Builders of packaging and assembly machines need a double-acting tie-rod air cylinder to push, pull, clamp and lift guided loads. It joins a series whose mounting square and reach are fixed, so it must bolt onto existing brackets. Machines run it hard against both ends all day, so it must brake its load before each stop. Fitters must be able to adjust that braking from outside while the cylinder is under pressure, and no turn of the adjuster may let it fly out.

The maker builds pneumatic cylinders, 30,000 of this size a year. It has no honing, grinding or chromium plating of its own, and any shaped tool may have one moving side core at most.

| Need | Target or limit |
|---|---|
| Stroke | 75 mm, +1/0 |
| Useful force at 6 bar, a fifth allowed for friction | push 1,300 N, pull 1,200 N at least |
| Pressure | 10 bar working; no yielding at 15 bar |
| Load to brake, 6 bar | 20 kg at 0.7 m/s, without bounce |
| Body | within 85 mm square |
| Mass | 1.9 kg at most |
| Distance between end mounting faces | 171 ± 2 mm |
| Rear face to rod tip, retracted | 228 ± 2 mm |
| Mounting, each end | four M8 screws on a 56 mm square, reaching 11.5 to 13 mm past the face, 12 N m |
| Front bracket | 38 mm bore for a d11 pilot, 12 mm thick |
| Rod end | ISO 4395: M16x1.5, 32 mm long, 17 mm flats |
| Air connections | two ISO 228 G3/8, on one side |
| Position sensing | magnetic switches outside the body |
| Surroundings | −10 to 60 °C; air filtered to 40 µm, no oil |

## Design

## What the loads ask for

The forces choose the bore from the standard sizes. Useful push is 0.8 × pressure × area.

| Bore | Useful push at 6 bar | Verdict |
|---|---|---|
| 50 | 0.8 × 0.6 × 1,963 = 942 N | too weak |
| **63** | 0.8 × 0.6 × 3,117 = 1,496 N | chosen |
| 80 | 2,413 N | with a 2.5 mm wall the tube is 85 mm across; it fills the whole envelope and covers the corners of the 56 mm square |

A 20 mm rod leaves a shoulder behind the M16 thread. Its 314 mm² cuts the pull to 0.8 × 0.6 × 2,803 = 1,345 N.

At 15 bar the piston force is 1.5 × 3,117 = 4,676 N, or 1,169 N for each of four tie rods. Braking is the other load case. The moving load carries ½ × 20 × 0.7² = 4.9 J, and air keeps driving the piston while it slows.

## One corner for two threads

The mounting screws need M8 threads on the 56 mm square. The tie rods want the same place.

| Layout | Result |
|---|---|
| Tie rods at the middle of each side | an 8 mm rod clears the 68 mm barrel only from 38 mm off the axis; with a 13 mm nut the body is 2 × (38 + 6.5) = 89 mm wide, over the limit |
| Corners tapped in the caps, rod and screw sharing the thread | a rod with two like-handed threads cannot draw the caps together |
| **Long nut in each corner well** | the tie rod enters from inside, the mounting screw from outside |

The sleeve nut is 22.4 mm long in a 22.5 mm well. The tie rod takes 8 mm of its thread and 10.9 mm stays free for the screw. Four 8 mm rods pass the barrel with 1.6 mm to spare.

The nuts are tightened to 14 N m, about 14 / (0.2 × 0.008) = 8.75 kN each. A mounting screw at 12 N m pulls 7.5 kN, so it neither lifts nor turns its nut. Together the rods clamp with 35 kN. Proof pressure parts the caps with 4.7 kN, and trapped cushion air with an estimated 12.3 kN at 6 bar supply, or in proportion 20.4 kN at 10 bar.

## Braking with trapped air

| Way to brake | Result |
|---|---|
| Rubber stops alone | cannot be adjusted |
| Air cushion, fixed seal and separate check valve | needs another drilled air way and a valve in each cap |
| **Air cushion, floating seal** | one seal both traps air and lets it back in |

A 28 mm boss, 26.5 mm long, stands on each face of the piston. Its tapered nose closes the cushion seal's 26.4 mm lip about 23.1 mm before the stop. Trapped air then escapes only through a 2 mm drilling and past an adjustable needle. On the return, the seal lifts 0.5 mm and admits air.

The cushion sweeps about 2,501 mm² × 23.1 mm = 57.8 cm³ into an estimated 10 cm³ at the rear and 9 cm³ at the front. Compressed from an assumed 3 bar absolute with the needle shut, that absorbs about 53 and 56 J (pV/0.4 × (ratio^0.4 − 1), less the 6 J that atmospheric pressure supplies). The demand is 1,682 N × 0.0231 m + 4.9 J = 44 J at the rear and 48 J at the front. A load moving downward adds 20 × 9.81 × 0.0231 = 4.5 J, which leaves about 4 and 3 J in hand.

That load sets the bosses' length: at 24 mm the front cushion would fall about 1 J short of it. At 26.5 mm the front boss still stops 1.2 mm clear of its cap's floor.

This decides the piston's form. Hollows of 10 cm³ in its rear face would cut the rear cushion to about 36 J, below the demand. The piston is therefore solid.

The cushion also sets the piston bolt's tightening. With a needle shut at 10 bar, the front cushion can load the bolt with about 17.3 kN. At 25 N m its preload would be 10.4 kN; the joint would open, and the piston could work loose and drop a load. The bolt is therefore tightened to 50 N m, 50 / (0.2 × 0.012) = 20.8 kN. Its bare head would press that on about 100 mm² of aluminium, 208 MPa; a hard washer spreads it over 181 mm², 115 MPa. The rod's end presses harder on the other side: 150 mm², 139 MPa.

A 1.2 mm bumper takes the last touch. Vents between its eight pads leave 84% of the rear piston face open to air, so the piston starts readily from the stop.

## Fitting it into 171 mm

The G3/8 fitting seals on a 23 mm spot face. With 2.5 and 2 mm beside it, the cap is 27.5 mm thick. Between the caps lie 75.5 mm of travel, a 27 mm piston, two 6 mm spigots and two bumpers: a 116.9 mm barrel and a 171.9 mm body. The cushion bosses reach into the caps, so they add no length.

The port sits 9.5 mm off the axis, which leaves 3.2 mm between its thread and the nearest nut well. The needle stands beside it. The caps are opposite-handed, so both ports line up.

## Guiding, sealing and sensing

A bronze bush in the front cap and a split PTFE ring on the piston carry side load. The ring sits near the piston's rear, 54.6 mm from the bush, centre to centre, at full stroke. The piston's 62.4 mm lands stay clear of the bore.

A magnet ring sits between the wear ring and the piston seal. The barrel must let its field through, so it is aluminium. Steel of the same wall would also add 60 cm³ × 5.15 g/cm³ = 310 g and break the mass limit.

## Pieces and how they are made

| Piece | Material | Process | What that asks |
|---|---|---|---|
| Caps | aluminium A380 | die-cast, turned, milled, drilled, powder coated | ribbed pockets, drafted walls; the one side core forms the port face |
| Barrel | aluminium 6063-T6 | sawn from honed, hard-anodised tube; faced | stock bore and wall; lead-in chamfers |
| Piston | aluminium 6061-T6 | forged, turned | solid section |
| Piston rod | steel C45 | sawn from ground, chromed bar; turned, milled | running diameter left as bought |
| Tie rods | steel C45 | cut from wire, threads rolled, zinc plated | plain straight form |
| Sleeve nuts | steel C10C | cold formed, pierced, tapped, zinc plated | shallow socket, no undercut |
| Bumpers | TPU | injection moulded | straight pull |
| Needles | brass C360 | turned, slotted | relief behind the thread |

Bought parts are the rod, piston and cushion seals, O-rings, bush, wear ring, magnet, circlips, the M12x45 piston bolt with its washer and the M16x1.5 rod nut.

## Building it from the rear cap up

1. Give each cap its cushion seal, barrel O-ring, bumper, needle and circlip. The front cap also takes the bush and rod seal.
2. Stand the barrel on the rear cap.
3. Put the O-ring on the rod and bolt on the piston with the washer and thread locker, at 50 N m. Add magnet, piston seal and wear ring.
4. Grease the bore and ease the piston in.
5. Slide the front cap over the rod, ports in line.
6. Fit tie rods and sleeve nuts, and tighten crosswise.
7. Leak test, set the needles from one turn open, and run on the rod nut.

## Check against the brief

| Target | Verdict |
|---|---|
| Stroke | 75.5 mm between unpressed bumpers; their squash at 10 bar uses some of the remaining 0.5 mm, to be tested |
| Useful force | met: 1,496 N push, 1,345 N pull |
| 15 bar | to be tested; barrel hoop stress is 1.5 × 63 / 5 = 19 MPa, rod at its O-ring groove 4,676 / 130 = 36 MPa, or up to 196 MPa with the bolt's preload; tie rods reach (8,750 + 1,169) / 36.6 = 271 MPa, and up to (8,750 + 5,100) / 36.6 = 378 MPa at the cushion's peak with 10 bar supply, so their wire must be specified to yield above that |
| Braking 20 kg | to be tested for bounce; with the load moving downward, the estimate has about 4 J in hand at the rear and 3 J at the front, needle shut. Bleeding air to prevent bounce uses some of that, so the stop must first be worked out with the needle open |
| Adjuster | met: a screwdriver reaches it and a circlip stops it after three turns |
| Body square | met: 75 mm, plus paint |
| Mass | met: 1.65 kg |
| Mounting faces | met: 172.0 mm with paint |
| Retracted length | met: 228.9 mm |
| Mounting screws | met: thread starts 3.6 mm down, and the tie rod ends 14.5 mm down |
| Front pilot | met: 37.7 mm, 37.82 mm painted (d11 is 37.76 to 37.92 mm), 15 mm long |
| Rod end, ports | met: M16x1.5 with its relief takes 32 mm, flats are 17 mm; both G3/8 ports face one side |
| Switches | to be tested with the magnet about 3 mm inside the barrel's surface |
| Temperature, dry air | to be tested |
| 30,000 a year | not shown: the processes suit it, but cycle times and cost are still to be worked out |
| Hard running all day | open: fatigue of rod, piston bolt and tie rods to be calculated at the cushion's peaks, seal and bumper wear to be tested |

Weak spots I accept, except the piston bolt's preload, which is still to be settled:

- Each sleeve nut presses 8.75 kN on 77 mm² of cast aluminium, 113 MPa. An overtightened mounting screw could raise this to an estimated 150 to 175 MPa, enough to mark the seat. Hence the 12 N m limit.
- A mounting screw that reaches only 11.5 mm holds 7.9 mm of thread.
- Walls round the drilled air ways go down to about 2.7 mm, so every cylinder is leak tested.
- With a needle fully shut at 6 bar supply, trapped air can peak near 49 bar, and higher at 10 bar. The rod and piston bolt then carry up to 4.9 × 2,501 − 1,870 = 10.4 kN, and in proportion about 17.3 kN at 10 bar, not far below the bolt's 20.8 kN preload. Set-up therefore starts with the needle open. That alone is not enough: the usual quarter's scatter in tightening could leave the bolt only 15.6 kN and let the joint part. It needs a higher torque, checked on both aluminium seats, or a lower peak before release.
- The mounting pattern suits this series, not ISO 15552.

design.py (build123d, millimetres) builds the pieces and their assembly, and ends with product, the parts list, where each made piece names the folder of its shop programs. Its other words: bodies: what moves as one, the first standing still; joins: how the copies of a body hold; joints: a tree, each at 0 in the pose drawn; holds_by: the pair that keeps a setting, or hand, or load; flexible: thin and springy; stops: copies that meet at the end of a range; order: each copy with the way it comes from, and how far; show: about six seconds of the product at work; comes_out: pulls right out; in_place: wound, tied or threaded where it sits; yearly: how many are made in a year; spec: the ratings, loads, sizes and flows of such a product.

FILE: design.py
"""Double-acting tie-rod air cylinder, 63 bore x 75 stroke, with adjustable cushions at both ends."""
from math import pi, radians, tan

from build123d import *


# Barrel and stroke
BORE, BARREL_D, STROKE = 63, 68, 75
ROD_OUT = 17
TRAVEL = STROKE + 0.5  # the middle of the stroke's tolerance, +1/0
BARREL_MOUTH, BARREL_LEAD = 64.4, 1.5  # lead-in, wider than the free seals
LEAD_SLOPE = tan(radians(20))
EDGE = 0.5

# Both caps; z runs from the outer face toward the barrel
CAP, CAP_T, CAP_R = 75, 27.5, 6
OUTER_DRAFT, INNER_DRAFT, DEEP_DRAFT = 1, 2, 1.5  # cast walls lean
RIM, RIB, RECESS, HUB_D, CORNER_D = 3, 3, 4, 39, 18
POCKET_DEPTH, POCKET_R, FLOOR_R = 21.5, 2, 1
SAVER_X, SAVER_Y, SAVER_L = -3.3, -27, 14.5  # a cored slot between needle and port
TIE_SQUARE, WELL_D = 56, 14  # the series' mounting square
WELL_DEPTH, TIE_HOLE = 22.5, 8.4  # milled seat round an ISO 273 fine hole
SPIGOT_D, SPIGOT_H, SPIGOT_LEAD = 62.9, 6, 0.8
SPIGOT_END, SPIGOT_NOSE = CAP_T + SPIGOT_H, SPIGOT_D - 2 * SPIGOT_LEAD * LEAD_SLOPE
GLAND_D, GLAND_W, GLAND_Z = 60, 2.7, CAP_T + 1.5  # for an O-ring 60 x 2
COLLAR_D, MOAT_D = 46, 56
DEEP_MOAT, DEEP_MOAT_ARC = 8.5, 74
CHAMBER_D, LIP_D, LIP_T, CUSHION_D, CUSHION_W = 30, 34, 2.5, 38, 7
CUSHION_Z = SPIGOT_END - LIP_T - CUSHION_W
CUSHION_LIFT = 0.5  # the cushion seal is a check valve: it lifts off its groove's floor to let air in
REAR_FLOOR = 4.5
REAR_HAND, FRONT_HAND = 1, -1  # mirrored, so that both ports lie in one line

# Ports: ISO 228 G3/8; the fitting seals on the floor of the spot face
PORT_D, PORT_PITCH, PORT_MOUTH = 16.66, 1.337, 17
PORT_SEAT_D, PORT_SEAT = 23, 1
PORT_X, PORT_Z, PORT_BOSS_D = 9.5, 14, 23
PORT_TAP, PORT_DRILL, PORT_DEPTH = 16.5, 15.25, 18.6  # 12.5 of full thread under the seat, then the tap's lead
PASSAGE_X, PASSAGE_D, PASSAGE_DEPTH = 7.5, 10, 32
PANEL_X, PANEL_W, PANEL_DEPTH = 28, 4, 0.5
PANELS = [(5, 7), (-5.5, 9)]  # height over the cap's middle, length

# Needle holes; depths from the port face
NEEDLE_X, NEEDLE_Z, NEEDLE_BOSS = -12, 19.5, 15
CLIP_BORE, CLIP_T, CLIP_GROOVE_D, CLIP_GROOVE_W, CLIP_LAND = 10, 1, 10.4, 1.1, 1  # DIN 472 10 x 1
NEEDLE_BORE, NEEDLE_BORE_DEPTH, NEEDLE_LEAD_D = 9, 9.2, 9.8  # the cone seats well before the head bottoms
NEEDLE_M, NEEDLE_PITCH, NEEDLE_TAP_DEPTH = 5, 0.5, 16.3
SEAT_D, SEAT_DEPTH, BLEED_D, BLEED_X, BLEED_Y = 2.5, 19, 2, -13.8, -20.1

# Front boss, rod seal 20 x 30 x 11.2 and ISO 3547 bush 20 x 23 x 10
BOSS_D, BOSS_H = 37.7, 15  # a pilot, 38 d11 once it is coated; turning leaves a small step on the hub
SEAL_D, SEAL_L, SEAL_DEPTH = 30, 11.2, 11.5
BEAD_D, BEAD_W, BEAD_DEPTH = 32, 2, 3.5
BUSH_D, BUSH_L, FRONT_FLOOR = 23, 10, 7
SEAL_FLOOR = SEAL_DEPTH - BOSS_H

# Piston; z runs from its rear face
PISTON_D, PISTON_W = 62.4, 27
SPEAR_D, SPEAR_L, NOSE_D, NOSE_L, NOSE_EDGE = 28, 26.5, 26, 7, 1
SPEAR = [(NOSE_D - 2 * NOSE_EDGE, 0), (NOSE_D, NOSE_EDGE), (SPEAR_D, NOSE_L), (SPEAR_D, SPEAR_L)]  # a cushion boss, from its tip
WEAR_Z, WEAR_W, MAGNET_Z, MAGNET_W, PACKING_Z, PACKING_W = 2.5, 6.2, 11, 4.2, 17.5, 7.2
WEAR_ROOT, MAGNET_ROOT, PACKING_ROOT, SIDE_PLAY = 60, 55, 53, 0.1
BOLT_D, BOLT_PITCH, BOLT_L, BOLT_HOLE, BOLT_WELL = 12, 1.75, 45, 13, 20.5  # ISO 4762 M12 at 50 N m
WASHER_D, WASHER_T = 20, 2  # ISO 7092 M12, spreads the bolt's preload on the aluminium

# Rod: ISO 4395 end M16x1.5
ROD_D, ROD_REACH = 20, 57  # the series' reach when retracted
ROD_GROUND = ROD_D - 0.03  # chromed and polished bar, the middle of f7
ROD_M, ROD_PITCH, ROD_THREAD, RELIEF_D, RELIEF_W = 16, 1.5, 32, 13.8, 3
FLATS, FLATS_L, FLATS_TURN, ROD_CHAMFER = 17, 8, 45, 1.2
ROD_NUT_AT = 23  # from the tip to the nut's inner face
ROD_TAP, ROD_DRILL, ROD_DRILL_DEPTH = 25, 10.2, 29  # tapped five pitches past the bolt
ROD_GLAND_D, ROD_GLAND_W, ROD_GLAND_Z = 17.6, 2, 5  # for an O-ring 17 x 1.5

# Tie rods and sleeve nuts: M8 at 14 N m, so that mounting screws at their 12 N m neither lift nor turn them
TIE_D, TIE_PITCH = 8, 1.25
MOUNT_THREAD, TIE_ENGAGED = 9.5, 8  # the series' least mounting thread, and the tie rod's share of a nut
SLEEVE_D, SLEEVE_EDGE, SLEEVE_CHAMFER = 13.6, 0.3, 0.6
SLEEVE_L = WELL_DEPTH - 0.1  # all but flush: an overtightened screw draws it against the bracket
KEY_AF, KEY_DEPTH = 8.1, 3.5  # socket for an 8 mm ISO 2936 key
TIE_THREAD = SLEEVE_L - KEY_DEPTH - MOUNT_THREAD  # a nut that is run right home still has its mounting thread

# Bumper; z runs from the spigot's end
BUMPER_D, BUMPER_T = 62, 1.2
BUMPER_BORE, BUMPER_SKIRT, SKIRT_D = 52.5, 5, MOAT_D + 0.1
PADS, VENT_W, VENT_DEPTH = 8, 9, 0.4  # air reaches the whole piston between the pads
GRIP_W, GRIP_PRESS = 2, 0.3  # a rib under each pad is squeezed across the moat

# Cushion needle; z runs from the top of its head
NEEDLE_TRAVEL, NEEDLE_OPEN = 1.5, 1
HEAD_D, HEAD_L, SLOT_W, SLOT_DEPTH = 8.9, 4.8, 0.8, 1.2
NEEDLE_GLAND_D, NEEDLE_GLAND_W, NEEDLE_GLAND_Z = 6.6, 2, -4  # for an O-ring 6.5 x 1.5
NECK_D, NECK_L, NEEDLE_THREAD_END = 4.2, 1.6, 11.5
STEM_D, TIP_D, CONE_L = 3.2, 1.1, 3

BARREL_L = TRAVEL + PISTON_W + 2 * (SPIGOT_H + BUMPER_T)
BODY_L = BARREL_L + 2 * CAP_T
TIE_L = BODY_L - 2 * (WELL_DEPTH - TIE_ENGAGED)
PISTON_HOME = SPIGOT_END + BUMPER_T
ROD_L = BODY_L + ROD_REACH - PISTON_HOME - PISTON_W
SHOULDER = ROD_L - ROD_THREAD
HEAD_SHUT = CLIP_LAND + CLIP_T + NEEDLE_TRAVEL  # depth of the seated needle's head
NEEDLE_L = SEAT_DEPTH - HEAD_SHUT + CONE_L * (SEAT_D - TIP_D) / (STEM_D - TIP_D)
PORT_FACE = Plane.XZ.offset(CAP / 2)
UP = (Align.CENTER, Align.CENTER, Align.MIN)
DOWN = (Align.CENTER, Align.CENTER, Align.MAX)


def half_section(*corners):
    """The sketch of a round feature, from (diameter, z) corners."""
    with BuildSketch(Plane.XZ) as sketch:
        with BuildLine():
            Polyline([(d / 2, z) for d, z in corners], close=True)
        make_face()
    return sketch.sketch


def band(inner, outer, z, width):
    """The sketch of a plain ring or groove."""
    return half_section((inner, z), (outer, z), (outer, z + width), (inner, z + width))


def taper(length, angle):
    """What a diameter changes by over a drafted length."""
    return 2 * length * tan(radians(angle))


def cored(outline, depth):
    """The room of a cast pocket: drafted, with a rounded floor."""
    with BuildPart() as pocket:
        extrude(outline, depth, taper=INNER_DRAFT)
        fillet(pocket.edges().group_by(Axis.Z)[-1], FLOOR_R)
    return pocket.part


def cap_pockets(hand):
    """The recess and the ribbed pockets in a cap's outer face; hand is the side of the port."""
    with BuildSketch() as field:
        RectangleRounded(CAP - 2 * RIM, CAP - 2 * RIM, CAP_R)
        with GridLocations(TIE_SQUARE, TIE_SQUARE, 2, 2):
            Circle(CORNER_D / 2, mode=Mode.SUBTRACT)
    with BuildPart() as pockets:
        with BuildSketch() as recess:
            add(field.sketch)
            fillet(recess.vertices(), POCKET_R)
        extrude(amount=RECESS, taper=INNER_DRAFT)
        Cone(HUB_D / 2, (HUB_D + taper(RECESS, INNER_DRAFT)) / 2, RECESS, align=UP, mode=Mode.SUBTRACT)
        with Locations(Location((hand * PORT_X, 0, PORT_Z), (90, 0, 0))):
            Cylinder(PORT_BOSS_D / 2, CAP / 2, align=UP, mode=Mode.SUBTRACT)
        with BuildSketch(mode=Mode.PRIVATE) as cells:
            add(field.sketch)
            Circle(HUB_D / 2, mode=Mode.SUBTRACT)
            with PolarLocations(0, 4, angular_range=180):
                Rectangle(2 * CAP, RIB, mode=Mode.SUBTRACT)
            fillet(cells.vertices(), POCKET_R)
        for cell in cells.faces():
            at = cell.center()
            if at.Y > -abs(at.X):
                add(cored(cell, POCKET_DEPTH))
            elif at.X * hand < 0:  # shallow over the needle; the port fills the last cell
                add(cored(cell, NEEDLE_Z - NEEDLE_BOSS / 2))
        with BuildSketch(mode=Mode.PRIVATE) as slot:
            with Locations((hand * SAVER_X, SAVER_Y)):
                SlotOverall(SAVER_L, 2 * POCKET_R, rotation=90)
        add(cored(slot.sketch, POCKET_DEPTH))
    return pockets.part


def cap_body(hand, floor):
    """What stays as cast on both caps."""
    with BuildPart() as cap:
        Box(CAP, CAP, CAP_T, align=UP)
        sides = cap.faces().filter_by(Plane.XY, reverse=True).sort_by(Axis.Y)
        draft(sides[1:], Plane.XY.offset(CAP_T), -OUTER_DRAFT)  # the port face stays square
        fillet(cap.edges().filter_by(Plane.XY, reverse=True), CAP_R)
        add(cap_pockets(hand), mode=Mode.SUBTRACT)
        # Sunk panels beside the port
        with BuildSketch(PORT_FACE):
            for z, length in PANELS:
                with Locations((hand * PANEL_X, CAP_T / 2 + hand * z)):
                    RectangleRounded(PANEL_W, length, EDGE)
        extrude(amount=-PANEL_DEPTH, mode=Mode.SUBTRACT)
        # Spigot, with a moat for the bumper's skirt
        revolve(band(0, SPIGOT_D, CAP_T, SPIGOT_H))
        with BuildSketch(mode=Mode.PRIVATE) as moat:
            Circle(MOAT_D / 2)
            Circle(COLLAR_D / 2, mode=Mode.SUBTRACT)
        with BuildSketch(mode=Mode.PRIVATE) as sector:  # deeper where port and needle make the metal thick
            with BuildLine() as middle:
                CenterArc((0, 0), (MOAT_D + COLLAR_D) / 4, 270 - DEEP_MOAT_ARC / 2, DEEP_MOAT_ARC)
            SlotArc(middle.edge(), (MOAT_D - COLLAR_D) / 2)
        with Locations(Location((0, 0, SPIGOT_END), (0, 180, 0))):
            add(cored(moat.sketch, SPIGOT_H), mode=Mode.SUBTRACT)
            add(cored(sector.sketch, DEEP_MOAT), mode=Mode.SUBTRACT)
        # Cushion chamber
        revolve(half_section((0, floor), (CHAMBER_D - taper(CUSHION_Z - floor, INNER_DRAFT), floor),
                             (CHAMBER_D + taper(SPIGOT_END - CUSHION_Z, INNER_DRAFT), SPIGOT_END), (0, SPIGOT_END)), mode=Mode.SUBTRACT)
        fillet(cap.edges(Select.LAST).sort_by(Axis.Z)[0], FLOOR_R)
    return cap.part


def end_cap(hand, floor):
    """A cap with the machining that both have."""
    with BuildPart() as cap:
        add(cap_body(hand, floor))
        # Lead-in and O-ring groove on the spigot
        revolve(half_section((SPIGOT_D, SPIGOT_END - SPIGOT_LEAD), (SPIGOT_D, SPIGOT_END), (SPIGOT_NOSE, SPIGOT_END)), mode=Mode.SUBTRACT)
        revolve(band(GLAND_D, BORE, GLAND_Z, GLAND_W), mode=Mode.SUBTRACT)
        # Wells for the sleeve nuts
        with GridLocations(TIE_SQUARE, TIE_SQUARE, 2, 2):
            Cylinder(WELL_D / 2, WELL_DEPTH, align=UP, mode=Mode.SUBTRACT)
            fillet(cap.edges(Select.LAST).group_by(Axis.Z)[-1], EDGE)
            Hole(TIE_HOLE / 2)
        # The cushion seal's groove, behind a lip
        revolve(band(0, LIP_D, CUSHION_Z, CUSHION_W + LIP_T), mode=Mode.SUBTRACT)
        revolve(band(0, CUSHION_D, CUSHION_Z, CUSHION_W), mode=Mode.SUBTRACT)
        with Locations(PORT_FACE):
            with Locations((hand * PORT_X, PORT_Z)):
                Hole(PORT_SEAT_D / 2, PORT_SEAT)
                with Locations((0, 0, -PORT_SEAT)):
                    CounterSinkHole(PORT_D / 2, PORT_MOUTH / 2, PORT_TAP - PORT_SEAT, 90)
                Hole(PORT_DRILL / 2, PORT_DEPTH)
            with Locations((hand * PASSAGE_X, PORT_Z)):
                Hole(PASSAGE_D / 2, PASSAGE_DEPTH)
            with Locations((hand * NEEDLE_X, NEEDLE_Z)):
                Hole(CLIP_BORE / 2, CLIP_LAND)
                with Locations((0, 0, -CLIP_LAND - CLIP_GROOVE_W)):
                    Cylinder(CLIP_GROOVE_D / 2, CLIP_GROOVE_W, align=UP, mode=Mode.SUBTRACT)
                    CounterSinkHole(NEEDLE_BORE / 2, NEEDLE_LEAD_D / 2, NEEDLE_BORE_DEPTH - CLIP_LAND - CLIP_GROOVE_W, 60)
                Hole(NEEDLE_M / 2, NEEDLE_TAP_DEPTH)
                Hole((NEEDLE_M - NEEDLE_PITCH) / 2, SEAT_DEPTH)
                Hole(SEAT_D / 2, PASSAGE_DEPTH)
        # Bleed from the trapped air to the needle
        with Locations((hand * BLEED_X, BLEED_Y, SPIGOT_END)):
            Hole(BLEED_D / 2, SPIGOT_END - NEEDLE_Z)
    return cap.part


def make_rear_cap():
    return end_cap(REAR_HAND, REAR_FLOOR)


def make_front_cap():
    with BuildPart() as cap:
        add(end_cap(FRONT_HAND, FRONT_FLOOR))
        Cylinder(BOSS_D / 2, BOSS_H, align=DOWN)
        fillet(cap.edges().sort_by(Axis.Z)[0], FLOOR_R)
        # Seats of the rod seal and the bush, each with a lead-in; the bush is pressed flush with the seal's floor
        revolve(half_section((0, -BOSS_H), (SEAL_D + 2 * EDGE, -BOSS_H), (SEAL_D, 2 * EDGE - BOSS_H), (SEAL_D, SEAL_FLOOR),
                             (BUSH_D + EDGE, SEAL_FLOOR), (BUSH_D, SEAL_FLOOR + 2 * EDGE), (BUSH_D, FRONT_FLOOR),
                             (0, FRONT_FLOOR)), mode=Mode.SUBTRACT)
        revolve(band(0, BEAD_D, BEAD_DEPTH - BOSS_H, BEAD_W), mode=Mode.SUBTRACT)
    return cap.part


def make_barrel():
    with BuildPart() as barrel:
        revolve(half_section((BARREL_MOUTH, 0), (BARREL_D, 0), (BARREL_D, BARREL_L), (BARREL_MOUTH, BARREL_L),
                             (BORE, BARREL_L - BARREL_LEAD), (BORE, BARREL_LEAD)))
    return barrel.part


def make_piston():
    tip = PISTON_W + SPEAR_L
    with BuildPart() as piston:  # solid, as a hollow in either face would weaken that end's air cushion
        revolve(half_section((BOLT_WELL, -SPEAR_L), *[(d, z - SPEAR_L) for d, z in SPEAR], (PISTON_D, 0),
                             (PISTON_D, PISTON_W), *[(d, tip - z) for d, z in reversed(SPEAR)],
                             (ROD_D + 2 * EDGE, tip), (ROD_D, tip - 3 * EDGE), (ROD_D, PISTON_W), (BOLT_HOLE, PISTON_W),
                             (BOLT_HOLE, 0), (BOLT_WELL, 0)))
        revolve(band(WEAR_ROOT, BORE, WEAR_Z, WEAR_W), mode=Mode.SUBTRACT)
        revolve(band(MAGNET_ROOT, BORE, MAGNET_Z, MAGNET_W), mode=Mode.SUBTRACT)
        revolve(band(PACKING_ROOT, BORE, PACKING_Z, PACKING_W), mode=Mode.SUBTRACT)
    return piston.part


def make_piston_rod():
    d = ROD_GROUND
    with BuildPart() as rod:
        revolve(half_section((0, 0), (d - 2 * EDGE, 0), (d, EDGE), (d, SHOULDER - 2 * ROD_CHAMFER), (d - 2 * ROD_CHAMFER, SHOULDER),
                             (ROD_M, SHOULDER), (ROD_M, ROD_L - ROD_CHAMFER), (ROD_M - 2 * ROD_CHAMFER, ROD_L), (0, ROD_L)))
        revolve(band(RELIEF_D, ROD_D, SHOULDER, RELIEF_W), mode=Mode.SUBTRACT)
        revolve(band(ROD_GLAND_D, ROD_D, ROD_GLAND_Z, ROD_GLAND_W), mode=Mode.SUBTRACT)
        with BuildSketch(Plane.XY.offset(SHOULDER)):
            Circle(ROD_D)
            Rectangle(FLATS, FLATS, mode=Mode.SUBTRACT)
        extrude(amount=-FLATS_L, mode=Mode.SUBTRACT)
        Cylinder(BOLT_D / 2, ROD_TAP, align=UP, mode=Mode.SUBTRACT)
        Cylinder(ROD_DRILL / 2, ROD_DRILL_DEPTH, align=UP, mode=Mode.SUBTRACT)
    return rod.part


def make_tie_rod():
    with BuildPart() as rod:
        Cylinder(TIE_D / 2, TIE_L, align=UP)
        chamfer(rod.edges().filter_by(GeomType.CIRCLE), EDGE)
    return rod.part


def make_sleeve_nut():
    with BuildPart() as nut:
        Cylinder(SLEEVE_D / 2, SLEEVE_L, align=UP)
        chamfer(nut.edges().sort_by(Axis.Z)[0], SLEEVE_CHAMFER)
        chamfer(nut.edges().sort_by(Axis.Z)[-1], SLEEVE_EDGE)
        Hole(TIE_D / 2)
        with BuildSketch():
            RegularPolygon(KEY_AF / 2, 6, major_radius=False)
        extrude(amount=KEY_DEPTH, mode=Mode.SUBTRACT)
    return nut.part


def make_bumper():
    skirt, rib_tip = SKIRT_D - taper(BUMPER_SKIRT, INNER_DRAFT), COLLAR_D / 2 - GRIP_PRESS
    rib_l, web = MOAT_D / 2 - EDGE - rib_tip, BUMPER_T - VENT_DEPTH
    with BuildPart() as bumper:
        with BuildSketch(Plane.XY.offset(web)):
            with PolarLocations(rib_tip + rib_l / 2, PADS):
                Rectangle(rib_l, GRIP_W)
        extrude(amount=-web - BUMPER_SKIRT, taper=INNER_DRAFT)
        chamfer(bumper.edges().group_by(Axis.Z)[0].sort_by(lambda edge: edge.center().length)[:PADS], EDGE)
        revolve(half_section((BUMPER_BORE, BUMPER_T), (BUMPER_D, BUMPER_T), (BUMPER_D, 0), (SKIRT_D, 0), (skirt, -BUMPER_SKIRT),
                             (BUMPER_BORE + taper(BUMPER_SKIRT, OUTER_DRAFT), -BUMPER_SKIRT), (BUMPER_BORE, web)))
        with Locations((0, 0, BUMPER_T)), PolarLocations(MOAT_D / 2, PADS, 180 / PADS):
            Box(BUMPER_D - BUMPER_BORE, VENT_W, VENT_DEPTH, align=DOWN, mode=Mode.SUBTRACT)
    return bumper.part


def make_cushion_needle():
    with BuildPart() as needle:
        revolve(half_section((0, 0), (HEAD_D, 0), (HEAD_D, -HEAD_L), (NEEDLE_M, -HEAD_L),
                             (NEEDLE_M, EDGE - NEEDLE_THREAD_END), (NEEDLE_M - 2 * EDGE, -NEEDLE_THREAD_END),
                             (STEM_D, -NEEDLE_THREAD_END), (STEM_D, CONE_L - NEEDLE_L), (TIP_D, -NEEDLE_L), (0, -NEEDLE_L)))
        revolve(band(NEEDLE_GLAND_D, NEEDLE_BORE, NEEDLE_GLAND_Z, NEEDLE_GLAND_W), mode=Mode.SUBTRACT)
        revolve(band(NECK_D, NEEDLE_BORE, -HEAD_L - NECK_L, NECK_L), mode=Mode.SUBTRACT)
        Box(NEEDLE_BORE, SLOT_W, SLOT_DEPTH, align=DOWN, mode=Mode.SUBTRACT)  # for a 3 mm screwdriver, through the circlip
    return needle.part


# Bought parts. Seal lips are drawn free, a little into what they press on.
LIP_PRESS, CUSHION_LIP = 0.8, 26.4  # the cushion lip closes on the boss's taper 23 mm before the stop


def make_needle_retainer():
    with BuildPart() as clip:  # DIN 472 10 x 1 as it sits in its groove, with round lugs
        with BuildSketch():
            Circle(CLIP_GROOVE_D / 2)
            with Locations((0.3, 0)):
                Circle(4.1, mode=Mode.SUBTRACT)
            with PolarLocations(3.6, 2, -35, 140):
                Circle(1.55)
                Circle(0.6, mode=Mode.SUBTRACT)
            Polygon((0, 0), (CLIP_BORE, -2), (CLIP_BORE, 2), align=None, mode=Mode.SUBTRACT)
        extrude(amount=CLIP_T)
    return clip.part


def make_rod_seal():
    lip, bead = ROD_D - LIP_PRESS, SEAL_DEPTH - BEAD_DEPTH
    with BuildPart() as seal:
        revolve(half_section((SEAL_D + LIP_PRESS, 0), (SEAL_D, 4), (SEAL_D, bead - BEAD_W), (BEAD_D, bead - EDGE), (BEAD_D, bead),
                             (SEAL_D, bead), (SEAL_D, SEAL_L - EDGE), (25, SEAL_L - EDGE), (23.5, 10), (21.5, SEAL_L), (lip, SEAL_L),
                             (21, 8), (21, 4), (lip, 1), (22, EDGE), (24.5, 4), (26, 4), (28, 0)))
    return seal.part


def make_cushion_seal():
    height, lip = CUSHION_W - CUSHION_LIFT, CUSHION_W + LIP_T
    with BuildPart() as seal:
        revolve(half_section((CHAMBER_D, 0), (CUSHION_D - 1, 0), (CUSHION_D - 1, height), (LIP_D, height), (33, 3),
                             (CHAMBER_D, lip), (CUSHION_LIP, lip), (CUSHION_LIP, lip - 1), (CHAMBER_D, 2)))
        with Locations((0, 0, height)), PolarLocations(CUSHION_D / 2, 8):
            Box(5, 6, 3, mode=Mode.SUBTRACT)  # air passes under the cap's lip here
    return seal.part


def make_piston_seal():
    width, inner, outer = PACKING_W - 2 * SIDE_PLAY, PACKING_ROOT - LIP_PRESS, BORE + LIP_PRESS
    with BuildPart() as seal:
        revolve(half_section((inner, 0), (55, 0), (58, 2.5), (61, 0), (outer, 0), (BORE - EDGE, width / 2), (outer, width),
                             (61, width), (58, width - 2.5), (55, width), (inner, width), (PACKING_ROOT + EDGE, width / 2)))
    return seal.part


def make_wear_ring():
    with BuildPart() as ring:
        revolve(band(WEAR_ROOT, BORE - SIDE_PLAY, 0, WEAR_W - 2 * SIDE_PLAY))
        with Locations((0, BORE / 2, WEAR_W / 2)):
            Box(1.5, 6, 2 * WEAR_W, rotation=(0, 45, 0), mode=Mode.SUBTRACT)  # scarf joint
    return ring.part


def make_magnet_ring():
    with BuildPart() as ring:
        revolve(band(MAGNET_ROOT, BORE - 1, 0, MAGNET_W - 2 * SIDE_PLAY))
        with Locations((0, BORE / 2)):
            Box(EDGE, 10, 2 * MAGNET_W, mode=Mode.SUBTRACT)  # butt joint
    return ring.part


def make_guide_bush():
    with BuildPart() as bush:
        revolve(band(ROD_D + 0.03, BUSH_D + 0.05, 0, BUSH_L))  # running play inside, press fit outside
    return bush.part


def make_o_ring(bore, cord):
    with BuildPart() as ring:
        Torus((bore + cord) / 2, cord / 2)
    return ring.part


def make_piston_bolt():
    with BuildPart() as bolt:  # ISO 4762 M12
        Cylinder(9, BOLT_D, align=UP)
        Cylinder(BOLT_D / 2, BOLT_L, align=DOWN)
        with BuildSketch(Plane.XY.offset(BOLT_D)):
            RegularPolygon(5, 6, major_radius=False)
        extrude(amount=-6, mode=Mode.SUBTRACT)
    return bolt.part


def make_piston_washer():
    with BuildPart() as washer:  # ISO 7092 M12
        revolve(band(BOLT_HOLE, WASHER_D, 0, WASHER_T))
    return washer.part


def make_rod_nut():
    with BuildPart() as nut:  # ISO 4035 M16x1.5
        with BuildSketch():
            RegularPolygon(12, 6, major_radius=False)
        extrude(amount=8)
        revolve(half_section((ROD_M, 0), (23.5, 0), (28, 1.3), (28, 6.7), (23.5, 8), (ROD_M, 8)), mode=Mode.INTERSECT)
    return nut.part


PISTON_Z = PISTON_HOME + ROD_OUT
ROD_Z = PISTON_Z + PISTON_W
NEEDLE_Y = HEAD_SHUT - NEEDLE_OPEN - CAP / 2

if __name__ == "__main__":
    rear, front = ends = [Location(), Location((0, 0, BODY_L), (0, 180, 0))]
    corners = GridLocations(TIE_SQUARE, TIE_SQUARE, 2, 2).locations
    needles = [Location((NEEDLE_X, NEEDLE_Y, z), (90, 0, 0)) for z in (NEEDLE_Z, BODY_L - NEEDLE_Z)]
    piston = Location((0, 0, PISTON_Z))
    rod = Location((0, 0, ROD_Z), (0, 0, -FLATS_TURN))
    tie_rod, sleeve_nut, bumper, cushion_seal = make_tie_rod(), make_sleeve_nut(), make_bumper(), make_cushion_seal()
    needle, retainer = make_cushion_needle(), make_needle_retainer()
    barrel_ring, needle_ring = make_o_ring(60, 2), make_o_ring(6.5, 1.5)
    assembly = Compound(children=[
        rear * make_rear_cap(),  # Rear cap-1
        front * make_front_cap(),  # Front cap-1
        Pos(Z=CAP_T) * make_barrel(),  # Barrel-1
        *[at * Pos(Z=WELL_DEPTH - TIE_ENGAGED) * tie_rod for at in corners],  # Tie rod
        *[at * end * Pos(Z=WELL_DEPTH - SLEEVE_L) * sleeve_nut for end in ends for at in corners],  # Sleeve nut
        *[end * Pos(Z=GLAND_Z + GLAND_W / 2) * barrel_ring for end in ends],  # Barrel O-ring
        *[end * Pos(Z=SPIGOT_END) * bumper for end in ends],  # Bumper
        *[end * Pos(Z=CUSHION_Z) * cushion_seal for end in ends],  # Cushion seal
        *[at * needle for at in needles],  # Cushion needle
        *[at * Pos(Z=NEEDLE_GLAND_Z + NEEDLE_GLAND_W / 2) * needle_ring for at in needles],  # Needle O-ring
        *[at * Pos(Z=NEEDLE_TRAVEL - NEEDLE_OPEN) * retainer for at in needles],  # Needle retainer
        front * Pos(Z=SEAL_FLOOR) * make_guide_bush(),  # Guide bush-1
        Pos(Z=BODY_L - SEAL_FLOOR) * make_rod_seal(),  # Rod seal-1
        piston * make_piston(),  # Piston-1
        piston * Pos(Z=PACKING_Z + SIDE_PLAY) * make_piston_seal(),  # Piston seal-1
        piston * Pos(Z=MAGNET_Z + SIDE_PLAY) * make_magnet_ring(),  # Magnet ring-1
        piston * Pos(Z=WEAR_Z + SIDE_PLAY) * make_wear_ring(),  # Wear ring-1
        rod * make_piston_rod(),  # Piston rod-1
        rod * Pos(Z=ROD_GLAND_Z + ROD_GLAND_W / 2) * make_o_ring(17, 1.5),  # Rod O-ring-1
        piston * Pos(Z=-WASHER_T) * make_piston_washer(),  # Piston washer-1
        rod * Location((0, 0, -PISTON_W - WASHER_T), (180, 0, 0)) * make_piston_bolt(),  # Piston bolt-1
        rod * Pos(Z=ROD_L - ROD_NUT_AT) * make_rod_nut(),  # Rod nut-1
    ])


def copies(name, first, last):
    return [f"{name}-{n}" for n in range(first, last + 1)]


def thread(male, d, pitch, start, end):
    return {"male": male, "d": d, "pitch": pitch, "from": start, "to": end}


def cap_threads(hand):
    return [thread(False, d, pitch, [hand * x, start - CAP / 2, z], [hand * x, end - CAP / 2, z]) for d, pitch, x, z, start, end in (
        (PORT_D, PORT_PITCH, PORT_X, PORT_Z, PORT_SEAT, PORT_TAP),
        (NEEDLE_M, NEEDLE_PITCH, NEEDLE_X, NEEDLE_Z, NEEDLE_BORE_DEPTH, NEEDLE_TAP_DEPTH))]


def put(names, way, travel):
    return {"put": names, "from": way, "travel": travel}


def cap_steps(n, inward):
    """What both caps are given before they go on the barrel."""
    return [put([f"Cushion seal-{n}"], inward, 15), put([f"Barrel O-ring-{n}"], inward, 15), put([f"Bumper-{n}"], inward, 15),
            {"group": f"needle {n}", "steps": [{"put": [f"Cushion needle-{n}"]}, put([f"Needle O-ring-{n}"], OUTWARD, 10)]},
            put([f"@needle {n}"], OUTWARD, 25), put([f"Needle retainer-{n}"], OUTWARD, 10)]


ABOVE, BELOW, OUTWARD = [0, 0, 1], [0, 0, -1], [0, -1, 0]
SHUT, WIDE_OPEN = -360 * NEEDLE_OPEN / NEEDLE_PITCH, 360 * (NEEDLE_TRAVEL - NEEDLE_OPEN) / NEEDLE_PITCH
HOME, FULL = -ROD_OUT, TRAVEL - ROD_OUT
NUT_DOWN, NUT_OFF = 360 * (ROD_NUT_AT - ROD_THREAD) / ROD_PITCH, 360 * ROD_NUT_AT / ROD_PITCH
RATED_BAR, PROOF_BAR = 10, 15
THRUST = round(RATED_BAR / 10 * pi * BORE ** 2 / 4)
CUSHIONS = [(1, "rear needle", "Rear cap-1", NEEDLE_Z), (2, "front needle", "Front cap-1", BODY_L - NEEDLE_Z)]
AIR_WAYS = [("rear needle", "cushion seal 1", HOME, CAP_T, PORT_Z), ("front needle", "cushion seal 2", FULL, BODY_L - CAP_T, BODY_L - PORT_Z)]

product = {
    "name": "Double-acting tie-rod pneumatic cylinder 63 x 75",
    "yearly": 30000,
    "pieces": {
        "Rear cap": {"folder": "rear_cap", "material": "aluminium A380", "finish": "#3d4a53 paint", "threads": cap_threads(1)},
        "Front cap": {"folder": "front_cap", "material": "aluminium A380", "finish": "#3d4a53 paint", "threads": cap_threads(-1)},
        "Barrel": {"folder": "barrel", "material": "aluminium 6063-T6", "finish": "anodised aluminium"},  # cylinder tube, honed and hard anodised as sold
        "Piston": {"folder": "piston", "material": "aluminium 6061-T6", "finish": "aluminium"},
        "Piston rod": {"folder": "piston_rod", "material": "steel C45", "finish": "chrome", "threads": [
            thread(True, ROD_M, ROD_PITCH, [0, 0, SHOULDER + RELIEF_W], [0, 0, ROD_L]),
            thread(False, BOLT_D, BOLT_PITCH, [0, 0, 0], [0, 0, ROD_TAP])]},
        "Tie rod": {"folder": "tie_rod", "material": "steel C45", "finish": "zinc steel", "threads": [
            thread(True, TIE_D, TIE_PITCH, [0, 0, z], [0, 0, z + TIE_THREAD]) for z in (0, TIE_L - TIE_THREAD)]},
        "Sleeve nut": {"folder": "sleeve_nut", "material": "cold-heading steel C10C", "finish": "zinc steel", "threads": [
            thread(False, TIE_D, TIE_PITCH, [0, 0, KEY_DEPTH], [0, 0, SLEEVE_L])]},
        "Bumper": {"folder": "bumper", "material": "TPU", "finish": "black rubber"},
        "Cushion needle": {"folder": "cushion_needle", "material": "brass C360", "finish": "brass", "threads": [
            thread(True, NEEDLE_M, NEEDLE_PITCH, [0, 0, -HEAD_L - NECK_L], [0, 0, -NEEDLE_THREAD_END])]},
        "Needle retainer": {"bought": "internal circlip DIN 472 10x1", "material": "spring steel", "finish": "blackened steel", "grams": 0.3, "flexible": True},
        "Rod seal": {"bought": "pneumatic rod lip seal with wiper 20x30x11.2, polyurethane", "material": "rubber PU", "finish": "#0aa878 plastic", "grams": 4},
        "Piston seal": {"bought": "double-acting piston lip seal 63x53x7, NBR", "material": "rubber NBR", "finish": "black rubber", "grams": 6},
        "Cushion seal": {"bought": "floating cushion lip seal for a 28 boss and a 38x7 groove, NBR", "material": "rubber NBR", "finish": "black rubber", "grams": 3},
        "Wear ring": {"bought": "split guide ring 63x60x6, carbon-filled PTFE", "material": "PTFE", "finish": "black plastic", "grams": 3, "flexible": True},
        "Magnet ring": {"bought": "split rubber-bonded ferrite magnet ring 62x55x4", "material": "rubber NBR", "finish": "#54464a plastic", "grams": 10},
        "Guide bush": {"bought": "wrapped bronze bush ISO 3547 20x23x10", "material": "phosphor bronze", "finish": "copper", "grams": 9},
        "Barrel O-ring": {"bought": "ORING 60x2", "material": "rubber NBR"},
        "Rod O-ring": {"bought": "ORING 17x1.5", "material": "rubber NBR"},
        "Needle O-ring": {"bought": "ORING 6.5x1.5", "material": "rubber NBR"},
        "Piston washer": {"bought": "small plain washer ISO 7092 M12, 300 HV", "material": "steel C45", "finish": "zinc steel", "grams": 3},
        "Piston bolt": {"bought": f"ISO4762 M{BOLT_D}x{BOLT_L}"},
        "Rod nut": {"bought": f"ISO4035 M{ROD_M}x{ROD_PITCH}", "finish": "zinc steel"},
    },
    "bodies": {
        "frame": ["Rear cap-1", "Barrel-1", "Front cap-1"],
        "rod": ["Piston-1", "Piston seal-1", "Magnet ring-1", "Wear ring-1", "Piston rod-1", "Rod O-ring-1", "Piston washer-1", "Piston bolt-1"],
        "rod nut": ["Rod nut-1"],
        **{name: [f"Cushion needle-{n}", f"Needle O-ring-{n}"] for n, name, cap, z in CUSHIONS},
        **{f"cushion seal {n}": [f"Cushion seal-{n}"] for n, name, cap, z in CUSHIONS},
    },
    "joins": [["Guide bush-1", "Front cap-1", "press"], ["Rod seal-1", "Front cap-1", "snap"],
              ["Piston bolt-1", "Piston rod-1", "glue"],  # it is screwed tight, and the glue is thread locker
              *[[f"{piece}-{n}", cap, how] for n, name, cap, z in CUSHIONS for piece, how in (("Bumper", "press"), ("Needle retainer", "snap"))]],
    "joints": [
        {"name": "stroke", "type": "turn-slide", "on": "frame", "moves": "rod", "at": [0, 0, BODY_L], "axis": ABOVE,
         "range": [HOME, FULL], "holds_by": ["Piston seal-1", "Barrel-1"]},  # seal friction holds the bare rod, air holds a load
        {"name": "rod nut", "type": "screw", "on": "rod", "moves": "rod nut", "at": [0, 0, ROD_Z + ROD_L - ROD_NUT_AT], "axis": ABOVE,
         "pitch": ROD_PITCH, "range": [NUT_DOWN, NUT_OFF], "comes_out": True},  # it locks the load's rod end
        *[{"name": name, "type": "screw", "on": "frame", "moves": name, "at": [NEEDLE_X, NEEDLE_Y, z], "axis": OUTWARD,
           "pitch": NEEDLE_PITCH, "range": [SHUT, WIDE_OPEN], "holds_by": [f"Needle O-ring-{n}", cap]} for n, name, cap, z in CUSHIONS],
        *[{"name": f"cushion seal {n}", "type": "slide", "on": "frame", "moves": f"cushion seal {n}", "at": [0, 0, z], "axis": inward,
           "range": [0, CUSHION_LIFT], "holds_by": "load"} for n, z, inward in ((1, CUSHION_Z, ABOVE), (2, BODY_L - CUSHION_Z, BELOW))],
    ],
    "stops": [
        {"joint": "stroke.slide", "at": HOME, "between": ["Piston-1", "Bumper-1"]},
        {"joint": "stroke.slide", "at": FULL, "between": ["Piston-1", "Bumper-2"]},
        {"joint": "rod nut", "at": NUT_DOWN, "between": ["Rod nut-1", "Piston rod-1"]},
        *[{"joint": name, "at": SHUT, "between": [f"Cushion needle-{n}", cap]} for n, name, cap, z in CUSHIONS],
        *[{"joint": name, "at": WIDE_OPEN, "between": [f"Cushion needle-{n}", f"Needle retainer-{n}"]} for n, name, cap, z in CUSHIONS],
        *[{"joint": f"cushion seal {n}", "at": at, "between": [f"Cushion seal-{n}", cap]} for n, name, cap, z in CUSHIONS for at in (0, CUSHION_LIFT)],
    ],
    "order": [  # threaded pieces are screwed in, and rings stretched or sprung into their grooves
        {"put": ["Rear cap-1"]}, *cap_steps(1, ABOVE),
        put(["Barrel-1"], ABOVE, 20),
        {"group": "piston", "steps": [
            {"put": ["Piston rod-1"]}, put(["Rod O-ring-1"], BELOW, 15), put(["Piston-1"], BELOW, 35),
            put(["Piston washer-1"], BELOW, 40), put(["Piston bolt-1"], BELOW, 80),
            {"put": ["Magnet ring-1"], "in_place": "opened"}, put(["Piston seal-1"], ABOVE, 180), put(["Wear ring-1"], BELOW, 40)]},
        put(["@piston"], ABOVE, 130),
        {"group": "front cap", "steps": [
            {"put": ["Front cap-1"]}, put(["Guide bush-1"], ABOVE, 25), put(["Rod seal-1"], ABOVE, 20), *cap_steps(2, BELOW)]},
        put(["@front cap"], ABOVE, 120),
        put(copies("Sleeve nut", 1, 4), BELOW, 30), put(copies("Tie rod", 1, 4), ABOVE, 170), put(copies("Sleeve nut", 5, 8), ABOVE, 30),
        put(["Rod nut-1"], ABOVE, 30),
    ],
    "show": [{"move": {"stroke.slide": FULL}, "seconds": 1.2}, {"move": {"stroke.slide": HOME}, "seconds": 1.4},
             {"move": {"rear needle": -360, "front needle": -360}, "seconds": 1},
             {"move": {"stroke.slide": FULL}, "seconds": 1.4}, {"move": {"stroke.slide": 0}, "seconds": 1.2}],
    "spec": {
        "size": [CAP, CAP, BODY_L + ROD_REACH + ROD_OUT], "grams": 1650,
        "mates": [["Piston rod-1", "rod thread M16x1.5"],
                  ["Rear cap-1", "G3/8 port", [PORT_X, PORT_SEAT - CAP / 2, PORT_Z], OUTWARD],
                  ["Front cap-1", "G3/8 port", [PORT_X, PORT_SEAT - CAP / 2, BODY_L - PORT_Z], OUTWARD],
                  ["Sleeve nut-1", "M8"], ["Sleeve nut-5", "M8"], ["Rear cap-1", "holes 56"], ["Front cap-1", "holes 56"]],
        # Four fifths of the theoretical thrust count as usable
        "work": [{"drive": "stroke.slide", "by": "fluid", "out": "stroke.slide", "travel": STROKE, "newtons": round(0.8 * THRUST), "rated": THRUST}],
        "loads": [{"in": "Barrel-1", "bar": PROOF_BAR}, {"joint": "stroke.slide", "newtons": THRUST}],
        "flows": [  # each port to its chamber past the lifted cushion seal, then each cushion's bleed past its needle
            *[{"of": "air", "bar": RATED_BAR, "in": [PORT_X, 2 - CAP / 2, port], "out": [BLEED_X, BLEED_Y, moat],
               "open": {"stroke.slide": end, needle: SHUT, check: CUSHION_LIFT}, "shut": {"stroke.slide": end, needle: SHUT, check: 0}}
              for needle, check, end, moat, port in AIR_WAYS],
            *[{"of": "air", "bar": RATED_BAR, "in": [BLEED_X, BLEED_Y, moat], "out": [PORT_X, 2 - CAP / 2, port],
               "open": {"stroke.slide": end, needle: WIDE_OPEN}, "shut": {"stroke.slide": end, needle: SHUT}}
              for needle, check, end, moat, port in AIR_WAYS],
        ],
    },
}
